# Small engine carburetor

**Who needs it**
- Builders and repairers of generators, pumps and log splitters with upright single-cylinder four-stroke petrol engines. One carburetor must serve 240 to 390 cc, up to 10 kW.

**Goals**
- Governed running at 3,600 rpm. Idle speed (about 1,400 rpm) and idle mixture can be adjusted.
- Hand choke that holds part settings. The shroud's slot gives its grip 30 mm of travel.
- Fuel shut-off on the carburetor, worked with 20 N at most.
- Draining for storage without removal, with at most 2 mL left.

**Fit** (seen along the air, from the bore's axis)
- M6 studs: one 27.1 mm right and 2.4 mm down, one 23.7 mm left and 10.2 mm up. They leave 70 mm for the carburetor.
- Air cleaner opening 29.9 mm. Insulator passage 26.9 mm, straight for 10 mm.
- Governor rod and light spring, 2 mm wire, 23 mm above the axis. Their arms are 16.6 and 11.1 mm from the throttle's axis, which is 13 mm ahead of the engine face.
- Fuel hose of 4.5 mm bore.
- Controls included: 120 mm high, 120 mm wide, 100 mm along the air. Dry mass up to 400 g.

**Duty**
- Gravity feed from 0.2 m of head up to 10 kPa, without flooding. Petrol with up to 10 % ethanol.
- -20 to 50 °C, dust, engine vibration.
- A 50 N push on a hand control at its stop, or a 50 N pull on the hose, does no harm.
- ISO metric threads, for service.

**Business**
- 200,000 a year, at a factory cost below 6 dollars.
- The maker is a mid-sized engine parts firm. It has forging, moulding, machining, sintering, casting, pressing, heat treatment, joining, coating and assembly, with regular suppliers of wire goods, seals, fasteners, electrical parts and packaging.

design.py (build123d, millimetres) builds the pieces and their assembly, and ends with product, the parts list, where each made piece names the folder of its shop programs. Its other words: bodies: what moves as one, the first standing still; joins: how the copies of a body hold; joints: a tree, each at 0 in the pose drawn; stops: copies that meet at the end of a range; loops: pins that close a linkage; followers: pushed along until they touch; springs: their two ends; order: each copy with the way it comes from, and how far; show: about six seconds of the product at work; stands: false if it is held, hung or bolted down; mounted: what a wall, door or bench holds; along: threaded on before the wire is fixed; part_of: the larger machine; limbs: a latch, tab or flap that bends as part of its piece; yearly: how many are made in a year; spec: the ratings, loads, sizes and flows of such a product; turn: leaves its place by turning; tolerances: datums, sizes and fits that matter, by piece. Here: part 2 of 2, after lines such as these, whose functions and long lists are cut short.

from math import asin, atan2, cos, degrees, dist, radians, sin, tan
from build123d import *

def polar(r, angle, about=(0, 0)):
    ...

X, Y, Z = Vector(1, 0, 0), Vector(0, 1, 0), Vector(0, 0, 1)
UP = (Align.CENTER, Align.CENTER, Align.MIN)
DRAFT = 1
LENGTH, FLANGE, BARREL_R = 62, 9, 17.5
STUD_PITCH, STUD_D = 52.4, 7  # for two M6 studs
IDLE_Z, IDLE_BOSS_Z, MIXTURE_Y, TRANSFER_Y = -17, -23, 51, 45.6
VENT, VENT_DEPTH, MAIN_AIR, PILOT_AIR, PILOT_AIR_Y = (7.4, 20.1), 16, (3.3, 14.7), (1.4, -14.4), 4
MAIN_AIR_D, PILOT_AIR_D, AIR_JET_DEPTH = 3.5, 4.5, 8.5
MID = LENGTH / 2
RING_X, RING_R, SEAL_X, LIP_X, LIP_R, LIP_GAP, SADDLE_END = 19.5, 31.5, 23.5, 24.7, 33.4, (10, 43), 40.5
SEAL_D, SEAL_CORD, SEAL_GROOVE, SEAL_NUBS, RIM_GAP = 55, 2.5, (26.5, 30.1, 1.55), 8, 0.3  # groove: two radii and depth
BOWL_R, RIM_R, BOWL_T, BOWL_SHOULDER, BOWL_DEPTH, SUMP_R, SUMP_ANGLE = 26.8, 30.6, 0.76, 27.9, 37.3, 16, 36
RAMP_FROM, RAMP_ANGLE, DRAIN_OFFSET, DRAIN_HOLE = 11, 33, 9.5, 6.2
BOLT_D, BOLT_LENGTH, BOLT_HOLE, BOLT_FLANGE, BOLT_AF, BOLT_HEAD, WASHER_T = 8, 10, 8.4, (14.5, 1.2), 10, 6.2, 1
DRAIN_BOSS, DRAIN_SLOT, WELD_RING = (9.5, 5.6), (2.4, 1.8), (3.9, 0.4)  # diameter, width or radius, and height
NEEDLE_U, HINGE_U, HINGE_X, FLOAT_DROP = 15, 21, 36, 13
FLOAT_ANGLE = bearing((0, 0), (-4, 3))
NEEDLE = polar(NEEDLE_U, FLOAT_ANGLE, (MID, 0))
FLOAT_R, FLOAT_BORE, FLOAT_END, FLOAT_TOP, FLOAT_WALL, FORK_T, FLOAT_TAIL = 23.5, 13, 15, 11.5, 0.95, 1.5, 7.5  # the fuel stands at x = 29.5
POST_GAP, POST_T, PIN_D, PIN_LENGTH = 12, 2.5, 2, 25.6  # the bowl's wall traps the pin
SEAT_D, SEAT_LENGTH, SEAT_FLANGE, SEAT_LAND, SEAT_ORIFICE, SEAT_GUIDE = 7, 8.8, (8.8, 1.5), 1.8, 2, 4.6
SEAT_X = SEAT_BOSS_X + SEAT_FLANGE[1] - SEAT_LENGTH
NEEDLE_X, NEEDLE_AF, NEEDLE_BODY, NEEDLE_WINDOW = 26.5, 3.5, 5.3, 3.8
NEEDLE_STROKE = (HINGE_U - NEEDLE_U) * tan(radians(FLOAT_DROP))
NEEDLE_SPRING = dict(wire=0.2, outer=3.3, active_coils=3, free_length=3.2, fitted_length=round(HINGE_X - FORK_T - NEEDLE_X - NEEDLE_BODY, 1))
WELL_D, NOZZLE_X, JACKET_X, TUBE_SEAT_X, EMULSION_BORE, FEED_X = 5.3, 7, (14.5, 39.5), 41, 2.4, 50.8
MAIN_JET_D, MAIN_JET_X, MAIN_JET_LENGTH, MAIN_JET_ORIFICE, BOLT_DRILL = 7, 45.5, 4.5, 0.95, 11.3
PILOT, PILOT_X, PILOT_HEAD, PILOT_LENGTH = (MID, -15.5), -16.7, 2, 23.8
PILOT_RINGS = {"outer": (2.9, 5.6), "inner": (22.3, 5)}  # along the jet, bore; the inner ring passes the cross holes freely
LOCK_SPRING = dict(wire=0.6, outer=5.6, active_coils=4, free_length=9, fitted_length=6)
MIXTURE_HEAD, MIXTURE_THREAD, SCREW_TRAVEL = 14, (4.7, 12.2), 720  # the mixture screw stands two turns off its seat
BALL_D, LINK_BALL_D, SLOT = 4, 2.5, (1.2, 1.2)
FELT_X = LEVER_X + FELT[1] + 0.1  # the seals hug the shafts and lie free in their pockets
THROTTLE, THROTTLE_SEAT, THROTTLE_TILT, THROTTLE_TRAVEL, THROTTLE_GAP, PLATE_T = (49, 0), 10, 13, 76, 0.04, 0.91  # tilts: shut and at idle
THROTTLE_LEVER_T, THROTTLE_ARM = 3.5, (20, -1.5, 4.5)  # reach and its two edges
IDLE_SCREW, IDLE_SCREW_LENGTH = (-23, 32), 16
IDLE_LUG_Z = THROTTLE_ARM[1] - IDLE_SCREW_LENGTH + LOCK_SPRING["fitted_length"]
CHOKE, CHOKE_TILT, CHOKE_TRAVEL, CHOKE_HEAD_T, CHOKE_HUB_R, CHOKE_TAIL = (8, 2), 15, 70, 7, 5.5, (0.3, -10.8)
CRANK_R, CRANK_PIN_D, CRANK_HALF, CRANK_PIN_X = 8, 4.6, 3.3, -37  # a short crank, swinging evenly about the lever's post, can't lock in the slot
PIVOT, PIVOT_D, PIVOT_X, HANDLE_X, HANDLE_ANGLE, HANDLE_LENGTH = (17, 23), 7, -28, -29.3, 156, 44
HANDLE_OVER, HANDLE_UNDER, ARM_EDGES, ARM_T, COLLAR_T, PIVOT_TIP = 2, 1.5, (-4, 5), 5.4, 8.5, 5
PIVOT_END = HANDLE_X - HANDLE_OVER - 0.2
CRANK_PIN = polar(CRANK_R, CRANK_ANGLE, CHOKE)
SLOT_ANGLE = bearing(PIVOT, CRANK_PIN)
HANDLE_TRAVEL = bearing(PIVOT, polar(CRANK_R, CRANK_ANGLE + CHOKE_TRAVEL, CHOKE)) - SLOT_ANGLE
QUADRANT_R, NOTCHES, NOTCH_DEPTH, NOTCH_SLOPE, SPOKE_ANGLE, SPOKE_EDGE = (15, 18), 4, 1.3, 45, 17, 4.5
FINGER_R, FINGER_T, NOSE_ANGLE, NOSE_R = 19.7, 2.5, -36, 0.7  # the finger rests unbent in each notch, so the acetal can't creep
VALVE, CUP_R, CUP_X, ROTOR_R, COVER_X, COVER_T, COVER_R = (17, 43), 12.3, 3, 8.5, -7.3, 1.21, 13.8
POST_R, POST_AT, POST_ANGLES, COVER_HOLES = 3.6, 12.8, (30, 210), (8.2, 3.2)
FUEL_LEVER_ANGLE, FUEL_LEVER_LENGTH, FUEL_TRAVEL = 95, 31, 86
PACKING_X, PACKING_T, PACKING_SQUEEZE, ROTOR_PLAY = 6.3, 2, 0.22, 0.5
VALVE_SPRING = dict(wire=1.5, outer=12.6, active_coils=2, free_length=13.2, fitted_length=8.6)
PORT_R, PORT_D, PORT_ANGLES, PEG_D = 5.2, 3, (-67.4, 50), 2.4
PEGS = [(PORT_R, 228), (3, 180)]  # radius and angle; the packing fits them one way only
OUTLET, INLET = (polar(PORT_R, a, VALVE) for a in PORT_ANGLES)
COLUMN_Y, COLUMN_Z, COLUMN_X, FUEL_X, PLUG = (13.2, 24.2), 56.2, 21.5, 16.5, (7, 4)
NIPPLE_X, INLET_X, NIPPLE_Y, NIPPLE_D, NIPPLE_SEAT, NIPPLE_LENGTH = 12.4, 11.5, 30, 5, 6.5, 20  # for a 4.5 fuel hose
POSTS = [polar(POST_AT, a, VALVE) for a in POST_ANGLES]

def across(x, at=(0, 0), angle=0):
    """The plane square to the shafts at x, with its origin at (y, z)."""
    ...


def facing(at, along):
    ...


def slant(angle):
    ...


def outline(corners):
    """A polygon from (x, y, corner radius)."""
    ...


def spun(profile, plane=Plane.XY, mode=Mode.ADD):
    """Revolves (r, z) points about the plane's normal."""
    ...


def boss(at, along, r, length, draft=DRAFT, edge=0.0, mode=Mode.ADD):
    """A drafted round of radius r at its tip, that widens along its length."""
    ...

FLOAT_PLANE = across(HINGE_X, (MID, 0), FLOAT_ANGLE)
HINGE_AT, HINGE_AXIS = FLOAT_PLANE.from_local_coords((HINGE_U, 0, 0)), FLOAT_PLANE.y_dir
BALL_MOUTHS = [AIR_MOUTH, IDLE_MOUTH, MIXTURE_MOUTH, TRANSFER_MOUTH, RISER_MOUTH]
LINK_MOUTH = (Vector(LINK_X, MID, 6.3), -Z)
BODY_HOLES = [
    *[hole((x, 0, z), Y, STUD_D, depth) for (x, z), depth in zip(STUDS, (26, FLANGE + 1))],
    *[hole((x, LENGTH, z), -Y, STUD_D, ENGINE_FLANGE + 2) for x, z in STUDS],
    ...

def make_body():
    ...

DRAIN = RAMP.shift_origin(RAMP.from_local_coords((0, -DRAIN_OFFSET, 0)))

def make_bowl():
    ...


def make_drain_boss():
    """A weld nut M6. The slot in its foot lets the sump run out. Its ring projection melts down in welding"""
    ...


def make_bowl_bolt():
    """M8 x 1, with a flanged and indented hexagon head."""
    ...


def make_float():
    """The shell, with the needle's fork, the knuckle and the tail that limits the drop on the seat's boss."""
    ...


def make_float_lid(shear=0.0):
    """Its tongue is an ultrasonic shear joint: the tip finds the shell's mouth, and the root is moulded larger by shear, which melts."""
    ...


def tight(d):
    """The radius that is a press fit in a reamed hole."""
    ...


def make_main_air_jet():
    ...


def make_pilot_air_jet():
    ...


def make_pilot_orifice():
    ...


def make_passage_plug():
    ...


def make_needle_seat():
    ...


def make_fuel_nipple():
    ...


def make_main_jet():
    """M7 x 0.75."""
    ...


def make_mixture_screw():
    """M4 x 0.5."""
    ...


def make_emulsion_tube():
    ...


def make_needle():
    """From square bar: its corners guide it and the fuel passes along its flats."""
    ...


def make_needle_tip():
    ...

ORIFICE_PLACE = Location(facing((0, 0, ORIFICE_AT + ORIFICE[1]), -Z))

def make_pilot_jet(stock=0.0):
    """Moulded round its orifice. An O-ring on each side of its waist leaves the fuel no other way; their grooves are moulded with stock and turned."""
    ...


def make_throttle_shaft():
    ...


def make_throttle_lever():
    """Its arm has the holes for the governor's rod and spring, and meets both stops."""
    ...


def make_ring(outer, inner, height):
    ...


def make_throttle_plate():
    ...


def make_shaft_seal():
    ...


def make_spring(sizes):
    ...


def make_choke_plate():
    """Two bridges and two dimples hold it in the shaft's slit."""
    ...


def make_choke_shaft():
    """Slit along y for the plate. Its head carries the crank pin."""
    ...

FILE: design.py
def make_choke_lever():
    """The handle points along x. Ribbed grip, hub with two guide fingers, stop spoke, and the slotted arm with its spring finger."""
    hub, seat, under, over, slot = 5.5, PIVOT_X - HANDLE_X, HANDLE_UNDER, HANDLE_OVER, SLOT_ANGLE - HANDLE_ANGLE
    near, far = dist(PIVOT, CHOKE) - CRANK_R - 0.4, dist(PIVOT, CRANK_PIN) + 0.4
    nose, nose_at = NOSE_ANGLE - SLOT_ANGLE, QUADRANT_R[1] - NOTCH_DEPTH + NOSE_R / cos(radians(NOTCH_SLOPE))
    with BuildSketch() as plan:
        with BuildLine():
            root = Polyline((0, hub), (29.5, 3.9), (32, 5.8), (33.5, 5.9))
            hollow = RadiusArc(root @ 1, (HANDLE_LENGTH - 1, 3.3), -20)
            Polyline(hollow @ 1, (HANDLE_LENGTH - 0.3, 2.9), (HANDLE_LENGTH, 1), (HANDLE_LENGTH, 0))
            mirror(about=Plane.XZ)
            Line((0, hub), (0, -hub))
        make_face()
        fillet(plan.vertices().filter_by(lambda v: v.X > 1 and abs(v.Y) > 2), 1)
        Circle(hub)
    ribs = [hollow @ (k / 11) for k in range(11)]
    spoke = outline([(0, -SPOKE_EDGE, 0), (FINGER_R, -SPOKE_EDGE, 0.8), (FINGER_R, 2.5 - SPOKE_EDGE, 0.8), (0, hub - 0.1, 0)])
    with BuildSketch() as fork:
        Circle(FINGER_R + FINGER_T / 2)
        with Locations((0, ARM_EDGES[0])):
            Rectangle(2 * FINGER_R, ARM_EDGES[1] - ARM_EDGES[0], align=(Align.MIN, Align.MIN), mode=Mode.INTERSECT)
        fillet(fork.vertices().group_by(Axis.X)[-1], 3.8)
        SlotArc(Edge.make_circle(FINGER_R, start_angle=11, end_angle=nose), FINGER_T)
        fillet(fork.vertices().sort_by_distance((QUADRANT_R[1], ARM_EDGES[1], 0))[0], 0.4)
        SlotCenterPoint(polar((nose_at + FINGER_R) / 2, nose), polar(nose_at, nose), 2 * NOSE_R)
    with BuildPart() as p:
        extrude(Plane.XY.offset(-over) * plan.sketch, over + under)
        fillet(p.edges().filter_by(Plane.XY), 0.7)
        with Locations(*[(v.X, side * (v.Y - 0.08), 0.4 - over) for v in ribs for side in (1, -1)]):
            Cylinder(0.33, over + under - 0.8, align=UP)
        extrude(Pos(0, 0, -over) * Rot(0, 0, SPOKE_ANGLE - HANDLE_ANGLE) * spoke, over + under)
        arm = Plane.XY.rotated((0, 0, slot))
        extrude(arm * fork.sketch, ARM_T, dir=-Z, taper=DRAFT)
        boss((0, 0, -COLLAR_T), Z, hub - 0.2, COLLAR_T - over, edge=0.5)
        with BuildSketch(arm.offset(-ARM_T)):
            SlotCenterPoint(((near + far) / 2, 0), (far, 0), CRANK_PIN_D + 0.3)
        extrude(amount=ARM_T, taper=0.6, mode=Mode.SUBTRACT)
        boss(arm.from_local_coords((8, sum(ARM_EDGES) / 2, -over)), -Z, 2.2, ARM_T, mode=Mode.SUBTRACT)
        boss((0, 0, -over), -Z, 3.8, COLLAR_T, mode=Mode.SUBTRACT)
        boss((0, 0, 11.5), -Z, hub - 0.25, 11.5)
        for angle, width in ((0, 5.6), (-105, 5)):
            with BuildSketch(Plane.XY.rotated((0, 0, angle))) as finger:
                with Locations((6, 0)):
                    RectangleRounded(3.2, width, 0.8)
            extrude(amount=13.5, taper=DRAFT)
            extrude(finger.sketch, -over)
        boss((0, 0, seat), Z, PIVOT_D / 2, 11.6 - seat, 0.6, mode=Mode.SUBTRACT)
        Cylinder(PIVOT_TIP / 2 + 0.25, 10, mode=Mode.SUBTRACT)
        with Locations(*[(x, 0, under) for x in (9, 20.5, 32)]):
            Cylinder(1.6, 0.3, mode=Mode.SUBTRACT)
    return p.part


ROTOR_FACE = PACKING_X - PACKING_T + PACKING_SQUEEZE
ROTOR_PARTING = CUP_X - 0.3


def make_fuel_rotor():
    """The lever points along x. The groove in its face joins the two ports; lever and lug stop on the cover posts."""
    back, floor, end = COVER_X + ROTOR_PLAY, COVER_X + VALVE_SPRING["fitted_length"], FUEL_LEVER_LENGTH
    with BuildPart() as p:
        with BuildSketch(Plane.XZ):
            add(outline([(5, ROTOR_PARTING, 0), (5, -3, 0), (19.6, -3.2, 1.5), (22.2, -10.3, 1.5), (end - 0.2, -10.3, 0.6), (end, ROTOR_PARTING, 0)]))
        extrude(amount=3, both=True)
        with BuildSketch(Plane.XY.offset(ROTOR_PARTING)):
            Polygon((0, -2.8), (end + 1, -2.2), (end + 1, 2.2), (0, 2.8), align=None)
        extrude(amount=-14, taper=DRAFT, mode=Mode.INTERSECT)
        spun([(0, ROTOR_FACE), (ROTOR_R - 0.2, ROTOR_FACE), (ROTOR_R, ROTOR_FACE - 0.2), (ROTOR_R, ROTOR_PARTING), (ROTOR_R - 0.15, back), (0, back)])
        with BuildSketch(Plane.XY.offset(ROTOR_PARTING).rotated((0, 0, POST_ANGLES[0] - FUEL_LEVER_ANGLE))):
            add(outline([(6.5, POST_R + 0.1, 0), (POST_AT + 1, POST_R + 0.1, 0.5), (POST_AT + 0.5, POST_R + 2.6, 0.5), (2.5, POST_R + 4.2, 0)]))
        extrude(amount=-8.5, taper=DRAFT)
        boss((0, 0, floor), -Z, VALVE_SPRING["outer"] / 2 + 0.2, floor - COVER_X, mode=Mode.SUBTRACT)
        spun([(4.15, floor), (4, COVER_X - COVER_T), (2.4, COVER_X - COVER_T), (2.2, floor)])
        with BuildSketch(Plane.XY.offset(ROTOR_PARTING)):
            with Locations(((10 + end - 1.8) / 2, 0)):
                RectangleRounded(end - 11.8, 1.9, 0.4)
        extrude(amount=-4, taper=2, mode=Mode.SUBTRACT)
        with BuildSketch(Plane.XY.offset(ROTOR_FACE)):
            SlotArc(CenterArc((0, 0), PORT_R, PORT_ANGLES[0] - FUEL_LEVER_ANGLE, PORT_ANGLES[1] - PORT_ANGLES[0], mode=Mode.PRIVATE), PORT_D)
        extrude(amount=-2, mode=Mode.SUBTRACT)
    return p.part


def make_packing():
    """The rotor bears on raised lands round the rim and the holes."""
    with BuildPart() as p:
        with BuildSketch():
            Circle(ROTOR_R)
            with Locations(*[polar(PORT_R, a) for a in PORT_ANGLES]):
                Circle(PORT_D / 2, mode=Mode.SUBTRACT)
            with Locations(*[polar(*peg) for peg in PEGS]):
                Circle(PEG_D / 2, mode=Mode.SUBTRACT)
        extrude(amount=PACKING_T)
        with BuildSketch():
            Circle(ROTOR_R - 1.1)
            with Locations(*[polar(PORT_R, a) for a in PORT_ANGLES], *[polar(*peg) for peg in PEGS]):
                Circle(PORT_D / 2 + 1, mode=Mode.SUBTRACT)
        extrude(amount=PACKING_SQUEEZE + 0.2, mode=Mode.SUBTRACT)
    return p.part


def cover_outline():
    """A disc with two ears along x."""
    lean = 90 - degrees(asin((COVER_R - POST_R) / POST_AT))
    with BuildSketch() as s:
        with BuildLine():
            rim = CenterArc((0, 0), COVER_R, 90, lean - 90)
            ear = CenterArc((POST_AT, 0), POST_R, lean, -lean)
            Line(rim @ 1, ear @ 0)
            mirror(about=Plane.XZ)
            mirror(about=Plane.YZ)
        make_face()
    return s.face()


def make_valve_cover():
    with BuildPart() as p:
        extrude(cover_outline(), COVER_T, dir=Z)
        Cylinder(COVER_HOLES[0] / 2, 5, mode=Mode.SUBTRACT)
        with Locations((POST_AT, 0), (-POST_AT, 0)):
            Cylinder(COVER_HOLES[1] / 2, 5, mode=Mode.SUBTRACT)
    return p.part


def make_pan_screw(d, length, head, height):
    with BuildPart() as p:
        spun([(0, -length), (0.38 * d, -length), (d / 2, 0.12 * d - length), (d / 2, 0), (head / 2, 0), (head / 2, height), (0, height)])
        fillet(p.edges().group_by(Axis.Z)[-1], 0.55 * height)
        with Locations((0, 0, height)):
            Box(d, d / 4, height, mode=Mode.SUBTRACT)
            Box(d / 4, d, height, mode=Mode.SUBTRACT)
    return p.part

def make_drain_bolt():
    """ISO 4017 M6 x 8."""
    with BuildPart() as p:
        with BuildSketch():
            RegularPolygon(5, 6, major_radius=False)
        extrude(amount=4)
        spun([(0, 0), (5, 0), (5.8, 0.6), (5.8, 3.4), (5, 4), (0, 4)], mode=Mode.INTERSECT)
        spun([(0, -8), (2.4, -8), (3, -7.4), (3, 0), (0, 0)])
    return p.part


def make_float_pin():
    with BuildPart() as p:
        Cylinder(PIN_D / 2, PIN_LENGTH, align=UP)
    return p.part


def place(plane):
    return Pos(0, 0, LIP_R) * Location(plane)


def point(*at):
    return list(Vector(*at) + LIP_R * Z)


if __name__ == "__main__":
    bowl = place(across(SEAL_X + RIM_GAP, (MID, 0)))
    throttle = place(across(0, THROTTLE, -THROTTLE_TILT))
    choke = place(across(0, CHOKE, CHOKE_TILT))
    needle = place(across(NEEDLE_X, NEEDLE, FLOAT_ANGLE))
    seal, ball, cover_screw, lock_spring = make_shaft_seal(), Sphere(BALL_D / 2), make_pan_screw(3, 8, 5.6, 2.4), make_spring(LOCK_SPRING)
    assembly = Compound(children=[
        place(Plane.XY) * make_body(),  # Body-1
        *[place(facing(at + way * 2.2, way)) * ball for at, way in BALL_MOUTHS],  # Ball plug
        place(facing(LINK_MOUTH[0] + LINK_MOUTH[1] * 1.5, Z)) * Sphere(LINK_BALL_D / 2),  # Tower plug-1
        place(facing((FUEL_X, NEEDLE[0], COLUMN_Z - PLUG[1] - 0.8), Z)) * make_passage_plug(),  # Passage plug-1
        place(facing((MAIN_AIR[0], AIR_JET_DEPTH, MAIN_AIR[1]), -Y)) * make_main_air_jet(),  # Main air jet-1
        place(facing((PILOT_AIR[0], PILOT_AIR_Y + AIR_JET_DEPTH, PILOT_AIR[1]), -Y)) * make_pilot_air_jet(),  # Pilot air jet-1
        place(facing((NIPPLE_X, NIPPLE_Y - NIPPLE_SEAT, INLET[1]), Y)) * make_fuel_nipple(),  # Fuel nipple-1
        place(facing((SEAT_X + SEAT_LENGTH, *NEEDLE), -X)) * make_needle_seat(),  # Needle seat-1
        *[place(facing((FELT_X, *at), -X)) * seal for at in (CHOKE, THROTTLE)],  # Shaft seal
        throttle * make_throttle_shaft(),  # Throttle shaft-1
        place(across(0, THROTTLE)) * make_throttle_lever(),  # Throttle lever-1
        throttle * Rot(0, 90, 0) * make_throttle_plate(),  # Throttle plate-1
        throttle * Pos(PLATE_T, 0, 0) * Rot(0, 90, 0) * make_pan_screw(3, 4, 5.6, 2.4),  # Plate screw-1
        choke * make_choke_shaft(),  # Choke shaft-1
        choke * Pos(PLATE_T / 2, 0, 0) * Rot(0, -90, 0) * make_choke_plate(),  # Choke plate-1
        place(across(HANDLE_X, PIVOT, HANDLE_ANGLE)) * make_choke_lever(),  # Choke lever-1
        place(facing((PIVOT_END, *PIVOT), -X)) * make_ring(7, 3.2, 0.5),  # Lever washer-1
        place(facing((PIVOT_END - 0.5, *PIVOT), -X)) * make_pan_screw(3, 6, 5.6, 2.4),  # Lever screw-1
        place(across(PILOT_X, PILOT)) * make_pilot_jet(),  # Pilot jet-1
        place(across(PILOT_X + PILOT_RINGS["outer"][0], PILOT)) * Torus(2.5, 0.5),  # Outer pilot O-ring-1
        place(across(PILOT_X + PILOT_RINGS["inner"][0], PILOT)) * Torus(2.1, 0.5),  # Inner pilot O-ring-1
        place(across(PILOT_X, PILOT)) * ORIFICE_PLACE * make_pilot_orifice(),  # Pilot orifice-1
        place(facing((*IDLE_SCREW, THROTTLE_ARM[1] - IDLE_SCREW_LENGTH), -Z)) * make_pan_screw(4, IDLE_SCREW_LENGTH, 8, 3.1),  # Idle screw-1
        place(facing((0, MIXTURE_Y, IDLE_BOSS_Z - LOCK_SPRING["fitted_length"] + MIXTURE_HEAD), -Z)) * make_mixture_screw(),  # Mixture screw-1
        *[place(facing(at, -Z)) * lock_spring for at in ((*IDLE_SCREW, IDLE_LUG_Z), (0, MIXTURE_Y, IDLE_BOSS_Z))],  # Lock spring
        place(across(NOZZLE_X, (MID, 0))) * make_emulsion_tube(),  # Emulsion tube-1
        place(facing((MAIN_JET_X + MAIN_JET_LENGTH, MID, 0), -X)) * make_main_jet(),  # Main jet-1
        needle * make_needle(),  # Needle-1
        needle * make_needle_tip(),  # Needle tip-1
        needle * Pos(0, 0, NEEDLE_BODY) * make_spring(NEEDLE_SPRING),  # Needle spring-1
        place(FLOAT_PLANE) * make_float(),  # Float-1
        place(FLOAT_PLANE) * make_float_lid(),  # Float lid-1
        place(facing(HINGE_AT - HINGE_AXIS * (PIN_LENGTH / 2), HINGE_AXIS)) * make_float_pin(),  # Float pin-1
        bowl * Pos(0, 0, -(SEAL_GROOVE[2] + RIM_GAP) / 2) * Torus((SEAL_D + SEAL_CORD) / 2, SEAL_CORD / 2),  # Bowl seal-1
        bowl * make_bowl(),  # Bowl-1
        bowl * Pos(0, 0, BOWL_DEPTH) * make_ring(13.9, 8.2, WASHER_T),  # Bowl washer-1
        bowl * Pos(0, 0, BOWL_DEPTH + WASHER_T) * make_bowl_bolt(),  # Bowl bolt-1
        bowl * Location(DRAIN.offset(-BOWL_T)) * Rot(180, 0, 90) * make_drain_boss(),  # Drain boss-1
        bowl * Location(DRAIN) * make_ring(9.9, 6.2, WASHER_T),  # Drain washer-1
        bowl * Location(DRAIN.offset(WASHER_T)) * make_drain_bolt(),  # Drain bolt-1
        place(across(PACKING_X - PACKING_T, VALVE)) * make_packing(),  # Packing-1
        place(across(0, VALVE, FUEL_LEVER_ANGLE)) * make_fuel_rotor(),  # Fuel rotor-1
        place(across(COVER_X, VALVE)) * make_spring(VALVE_SPRING),  # Valve spring-1
        place(across(COVER_X - COVER_T, VALVE, POST_ANGLES[0])) * make_valve_cover(),  # Valve cover-1
        *[place(facing((COVER_X - COVER_T, *at), -X)) * cover_screw for at in POSTS],  # Cover screw
    ])


def made(name, material, finish, **more):
    return {name: {"folder": name.lower().replace(" ", "_"), "material": material, "finish": finish, **more}}


def thread(male, d, pitch, a, b):
    return {"male": male, "d": d, "pitch": pitch, "from": list(a), "to": list(b)}


def hinge(name, moves, at, axis, travel, **more):
    return {"name": name, "type": "hinge", "on": "frame", "moves": moves, "at": point(at), "axis": list(axis), "range": [0, travel], **more}


def setting(name, at, pitch, turns_out, spring, screw, **more):
    return {"name": name, "type": "screw", "on": "frame", "moves": name, "at": point(at), "axis": list(Z), "pitch": pitch,
            "range": [-360 * turns_out, SCREW_TRAVEL], "holds_by": [spring, screw], "comes_out": True, **more}


def lock(copy, body, at):
    return {"copy": copy, "from": ["frame", point(at)], "to": [body, point(Vector(at) - LOCK_SPRING["fitted_length"] * Z)]}


def pressed(d, *lands):
    """The lands that grip in a reamed H7 hole, by their place along the piece."""
    return {"features": [{"at": [tight(d), 0, z], "size": "h6"} for z in lands]}


def put(name, way, travel):
    return {"put": [name], "from": list(way), "travel": travel}


FUEL = {"of": "petrol", "bar": 0.1, "in": point(NIPPLE_X, NIPPLE_Y + 10, INLET[1]), "out": point(NOZZLE_X + 1, MID, 0), "open": {"float": FLOAT_DROP, "fuel valve": 0}}
product = {
    "name": "Float carburetor",
    "yearly": 200000,
    "part_of": "small four-stroke engine",
    "stands": False,
    "mounted": ["Body-1"],
    "pieces": {
        **made("Body", "aluminium A380", "cast aluminium",
               threads=[thread(False, h["tap"], h["pitch"], h["at"], h["at"] + h["along"] * h["tap_depth"]) for h in BODY_HOLES if "tap" in h]),
        **made("Bowl", "steel DC01", "zinc steel"),
        **made("Drain boss", "cold-heading steel C10C", "zinc steel", threads=[thread(False, 6, 1, (0, 0, 0), (0, 0, DRAIN_BOSS[1]))]),
        **made("Bowl bolt", "cold-heading steel C10C", "zinc steel", threads=[thread(True, BOLT_D, 1, (0, 0, -1), (0, 0, -BOLT_LENGTH))]),
        **made("Float", "acetal (POM)", "#e8e2cc plastic"),
        **made("Float lid", "acetal (POM)", "#e8e2cc plastic"),
        **made("Float pin", "stainless steel 304", "stainless steel"),
        **made("Needle", "brass C360", "brass"),
        **made("Needle tip", "rubber FKM", "black rubber"),
        **made("Needle spring", "stainless steel 304", "stainless steel"),
        **made("Needle seat", "brass C360", "brass"),
        **made("Fuel nipple", "brass C360", "brass"),
        **made("Passage plug", "aluminium 6061-T6", "aluminium"),
        **made("Main jet", "brass C360", "brass", threads=[thread(True, MAIN_JET_D, 0.75, (0, 0, 0), (0, 0, MAIN_JET_LENGTH))]),
        **made("Emulsion tube", "brass C360", "brass"),
        **made("Main air jet", "brass C360", "brass"),
        **made("Pilot air jet", "brass C360", "brass"),
        **made("Pilot jet", "acetal (POM)", "black plastic"),
        **made("Pilot orifice", "brass C360", "brass"),
        **made("Mixture screw", "brass C360", "brass", threads=[thread(True, 4, 0.5, *[(0, 0, z) for z in MIXTURE_THREAD])]),
        **made("Lock spring", "stainless steel 304", "stainless steel"),
        **made("Throttle shaft", "stainless steel 303", "stainless steel"),
        **made("Throttle lever", "PA6-GF30", "black plastic"),
        **made("Throttle plate", "brass C260", "brass"),
        **made("Shaft seal", "felt", "dark grey felt"),
        **made("Choke shaft", "acetal (POM)", "black plastic"),
        **made("Choke plate", "steel DC01", "zinc steel"),
        **made("Choke lever", "acetal (POM)", "#a9b3bd plastic"),
        **made("Fuel rotor", "acetal (POM)", "black plastic"),
        **made("Packing", "rubber NBR", "black rubber"),
        **made("Valve spring", "stainless steel 304", "stainless steel"),
        **made("Valve cover", "steel DC01", "zinc steel"),
        "Ball plug": {"bought": f"BALL {BALL_D}"},
        "Tower plug": {"bought": f"BALL {LINK_BALL_D}"},
        "Plate screw": {"bought": "ISO7045 M3x4"},
        "Cover screw": {"bought": "ISO7045 M3x8", "finish": "zinc steel"},
        "Lever screw": {"bought": "ISO7045 M3x6"},
        "Lever washer": {"bought": "ISO7089 M3"},
        "Idle screw": {"bought": f"ISO7045 M4x{IDLE_SCREW_LENGTH}"},
        "Drain bolt": {"bought": "ISO4017 M6x8", "finish": "zinc steel"},
        "Bowl seal": {"bought": f"ORING {SEAL_D}x{SEAL_CORD}", "material": "rubber NBR"},
        "Outer pilot O-ring": {"bought": "ORING 4x1", "material": "rubber NBR"},
        "Inner pilot O-ring": {"bought": "ORING 3.2x1", "material": "rubber NBR"},
        "Bowl washer": {"bought": "fibre sealing washer DIN 7603 A 8 x 14 x 1", "material": "vulcanised fibre", "finish": "#8e3324 plastic", "grams": 0.1},
        "Drain washer": {"bought": "fibre sealing washer DIN 7603 A 6 x 10 x 1", "material": "vulcanised fibre", "finish": "#8e3324 plastic", "grams": 0.1},
    },
    "tolerances": {"Fuel nipple": pressed(NIPPLE_D, 3), "Needle seat": pressed(SEAT_D, 4), "Passage plug": pressed(PLUG[0], 1, 3),
                   "Main air jet": pressed(MAIN_AIR_D, 2), "Pilot air jet": pressed(PILOT_AIR_D, 2)},
    "bodies": {
        "frame": ["Body-1"],
        "throttle": ["Throttle shaft-1", "Throttle lever-1", "Throttle plate-1", "Plate screw-1"],
        "choke": ["Choke shaft-1", "Choke plate-1"],
        "choke lever": ["Choke lever-1"],
        "rotor": ["Fuel rotor-1"],
        "float": ["Float-1", "Float lid-1"],
        "needle": ["Needle-1", "Needle tip-1", "Needle spring-1"],
        "idle speed": ["Idle screw-1"],
        "idle mixture": ["Mixture screw-1"],
    },
    "joins": [
        *[[f"Ball plug-{k + 1}", "Body-1", "press"] for k in range(len(BALL_MOUTHS))],
        *[[f"{name}-1", "Body-1", "press"] for name in ("Tower plug", "Passage plug", "Main air jet", "Pilot air jet", "Fuel nipple", "Needle seat")],
        ["Pilot jet-1", "Pilot orifice-1", "overmould"],
        ["Throttle lever-1", "Throttle shaft-1", "overmould"],
        ["Needle tip-1", "Needle-1", "overmould"],
        ["Choke plate-1", "Choke shaft-1", "snap"],
        ["Float lid-1", "Float-1", "weld"],  # ultrasonic shear weld
        ["Drain boss-1", "Bowl-1", "weld"],  # projection weld, before plating
    ],
    "joints": [
        hinge("throttle", "throttle", (0, *THROTTLE), -X, THROTTLE_TRAVEL, holds_by="load"),  # it runs free, and the engine's governor rod sets it
        hinge("choke", "choke", (0, *CHOKE), X, CHOKE_TRAVEL),
        hinge("choke lever", "choke lever", (PIVOT_X, *PIVOT), -X, -HANDLE_TRAVEL, holds_by=["detent", "Body-1"]),
        hinge("fuel valve", "rotor", (0, *VALVE), X, FUEL_TRAVEL, holds_by=["Packing-1", "Fuel rotor-1"]),
        hinge("float", "float", HINGE_AT, HINGE_AXIS, FLOAT_DROP, holds_by="load"),
        {"name": "needle", "type": "slide", "on": "frame", "moves": "needle", "at": point(NEEDLE_X, *NEEDLE), "axis": list(X), "range": [0, NEEDLE_STROKE]},
        setting("idle speed", (*IDLE_SCREW, IDLE_LUG_Z), 0.7, 15, "Lock spring-1", "Idle screw-1", after={"throttle": 10}),
        setting("idle mixture", (0, MIXTURE_Y, IDLE_BOSS_Z), 0.5, 10, "Lock spring-2", "Mixture screw-1"),
    ],
    "loops": [
        {"type": "slot", "between": ["choke lever", "choke"], "at": point(HANDLE_X - 2, *CRANK_PIN), "axis": list(X), "along": [0, *polar(1, SLOT_ANGLE)]},
        # The fork shuts the needle through its spring, and pulls it open by its head after 0.3 of play
        {"type": "slot", "between": ["float", "needle"], "at": point(HINGE_X - FORK_T / 2, *NEEDLE), "axis": list(HINGE_AXIS), "along": list(FLOAT_PLANE.x_dir)},
    ],
    "stops": [
        {"joint": "throttle", "at": 0, "between": ["Throttle lever-1", "Idle screw-1"]},
        {"joint": "throttle", "at": THROTTLE_TRAVEL, "between": ["Throttle lever-1", "Body-1"]},
        *[{"joint": "choke lever", "at": at, "between": ["Choke lever-1", "Body-1"]} for at in (0, -HANDLE_TRAVEL)],
        *[{"joint": "fuel valve", "at": at, "between": ["Fuel rotor-1", "Body-1"]} for at in (0, FUEL_TRAVEL)],
        {"joint": "float", "at": 0, "between": ["Needle tip-1", "Needle seat-1"]},
        {"joint": "float", "at": FLOAT_DROP, "between": ["Float-1", "Body-1"]},
        {"joint": "idle mixture", "at": SCREW_TRAVEL, "between": ["Mixture screw-1", "Body-1"]},
    ],
    "limbs": [{"name": "detent", "of": "Choke lever-1", "box": [[-23, 1, -ARM_T - 1], [-11.2, 19, 1]],
               "at": point(HANDLE_X - ARM_T / 2, *polar(FINGER_R, SLOT_ANGLE + 18, PIVOT)), "axis": list(-X), "range": [0, 4.5]}],
    "followers": [{"joint": "detent", "between": ["detent", "Body-1"], "toward": -1}],
    "springs": [{"copy": "Needle spring-1", "from": ["needle", point(NEEDLE_X + NEEDLE_BODY, *NEEDLE)], "to": ["float", point(HINGE_X - FORK_T, *NEEDLE)]},
                {"copy": "Valve spring-1", "from": ["frame", point(COVER_X, *VALVE)], "to": ["rotor", point(COVER_X + VALVE_SPRING["fitted_length"], *VALVE)]},
                lock("Lock spring-1", "idle speed", (*IDLE_SCREW, IDLE_LUG_Z)), lock("Lock spring-2", "idle mixture", (0, MIXTURE_Y, IDLE_BOSS_Z))],
    "order": [
        {"put": ["Body-1"]},
        *[put(f"Ball plug-{k + 1}", -way, 30) for k, (_, way) in enumerate(BALL_MOUTHS)],
        put("Tower plug-1", Z, 10), put("Passage plug-1", Z, 10), put("Main air jet-1", -Y, 15), put("Pilot air jet-1", -Y, 15), put("Fuel nipple-1", Y, 35), put("Needle seat-1", X, 45),
        put("Shaft seal-1", -X, 15), put("Shaft seal-2", -X, 15),
        {"group": "throttle", "steps": [{"put": ["Throttle shaft-1"]}, put("Throttle lever-1", -X, 10)]},
        put("@throttle", -X, 50), put("Throttle plate-1", Y, 20), put("Plate screw-1", (0, *polar(1, -THROTTLE_TILT)), 25),
        put("Choke shaft-1", -X, 50),
        {**put("Choke plate-1", -Y, 30), "turn": {"at": point(0, *CHOKE), "axis": list(X), "angle": 90 - CHOKE_TILT}},
        {"group": "pilot", "steps": [{"put": ["Pilot jet-1"]}, put("Pilot orifice-1", X, 6), put("Outer pilot O-ring-1", X, 28), put("Inner pilot O-ring-1", X, 8)]},
        put("@pilot", -X, 40),
        put("Lock spring-1", -Z, 25), put("Idle screw-1", -Z, 35), put("Lock spring-2", -Z, 15), put("Mixture screw-1", -Z, 25),
        put("Emulsion tube-1", X, 60), put("Main jet-1", X, 25),
        {"group": "needle", "steps": [{"put": ["Needle-1"]}, put("Needle tip-1", -X, 6), put("Needle spring-1", X, 10)]},
        {"group": "float", "steps": [{"put": ["Float-1"]}, put("Float lid-1", X, 10), {"put": ["@needle"], "path": [list(FLOAT_PLANE.x_dir * -NEEDLE_WINDOW), list(-12 * X)]}]},
        put("@float", X, 45), put("Float pin-1", -HINGE_AXIS, 40),
        {"group": "bowl", "steps": [{"put": ["Bowl-1"]}, put("Drain boss-1", -X, 40)]},
        put("Bowl seal-1", X, 45), put("@bowl", X, 45), put("Bowl washer-1", X, 10), put("Bowl bolt-1", X, 20),
        put("Drain washer-1", slant(-RAMP_ANGLE), 15), put("Drain bolt-1", slant(-RAMP_ANGLE), 20),
        *[put(name, -X, 45) for name in ("Packing-1", "Fuel rotor-1", "Valve spring-1", "Valve cover-1", "Cover screw-1", "Cover screw-2")],
        *[put(name, -X, 25) for name in ("Choke lever-1", "Lever washer-1", "Lever screw-1")],
    ],
    "spec": {
        "grams": 350,
        "mates": [["Body-1", f"holes {STUD_PITCH}"]],
        "work": [{"drive": "choke lever", "by": "finger", "out": "choke", "travel": CHOKE_TRAVEL}, {"drive": "float", "by": "fluid", "out": "needle", "travel": 1}],
        "loads": [{"joint": "choke lever", "newtons": 50}, {"joint": "fuel valve", "newtons": 50}],
        "flows": [{**FUEL, "shut": {"float": 0, "fuel valve": 0}}, {**FUEL, "shut": {"float": FLOAT_DROP, "fuel valve": FUEL_TRAVEL}},
                  {"of": "air", "in": point(0, 1, -6), "out": point(0, LENGTH - 0.5, 6), "open": {"choke": CHOKE_TRAVEL, "throttle": THROTTLE_TRAVEL}}],
    },

    "show": [
        {"move": {"float": FLOAT_DROP}, "seconds": 0.6},
        {"move": {"float": 0, "throttle": THROTTLE_TRAVEL / 3}, "seconds": 0.8},
        {"move": {"choke lever": -HANDLE_TRAVEL}, "seconds": 1.3},
        {"move": {"throttle": THROTTLE_TRAVEL, "float": FLOAT_DROP / 2}, "seconds": 1},
        {"move": {"throttle": 0, "float": 0}, "seconds": 0.8},
        {"move": {"fuel valve": FUEL_TRAVEL}, "seconds": 1},
        {"move": {"fuel valve": 0, "choke lever": 0}, "seconds": 1},
    ],
}
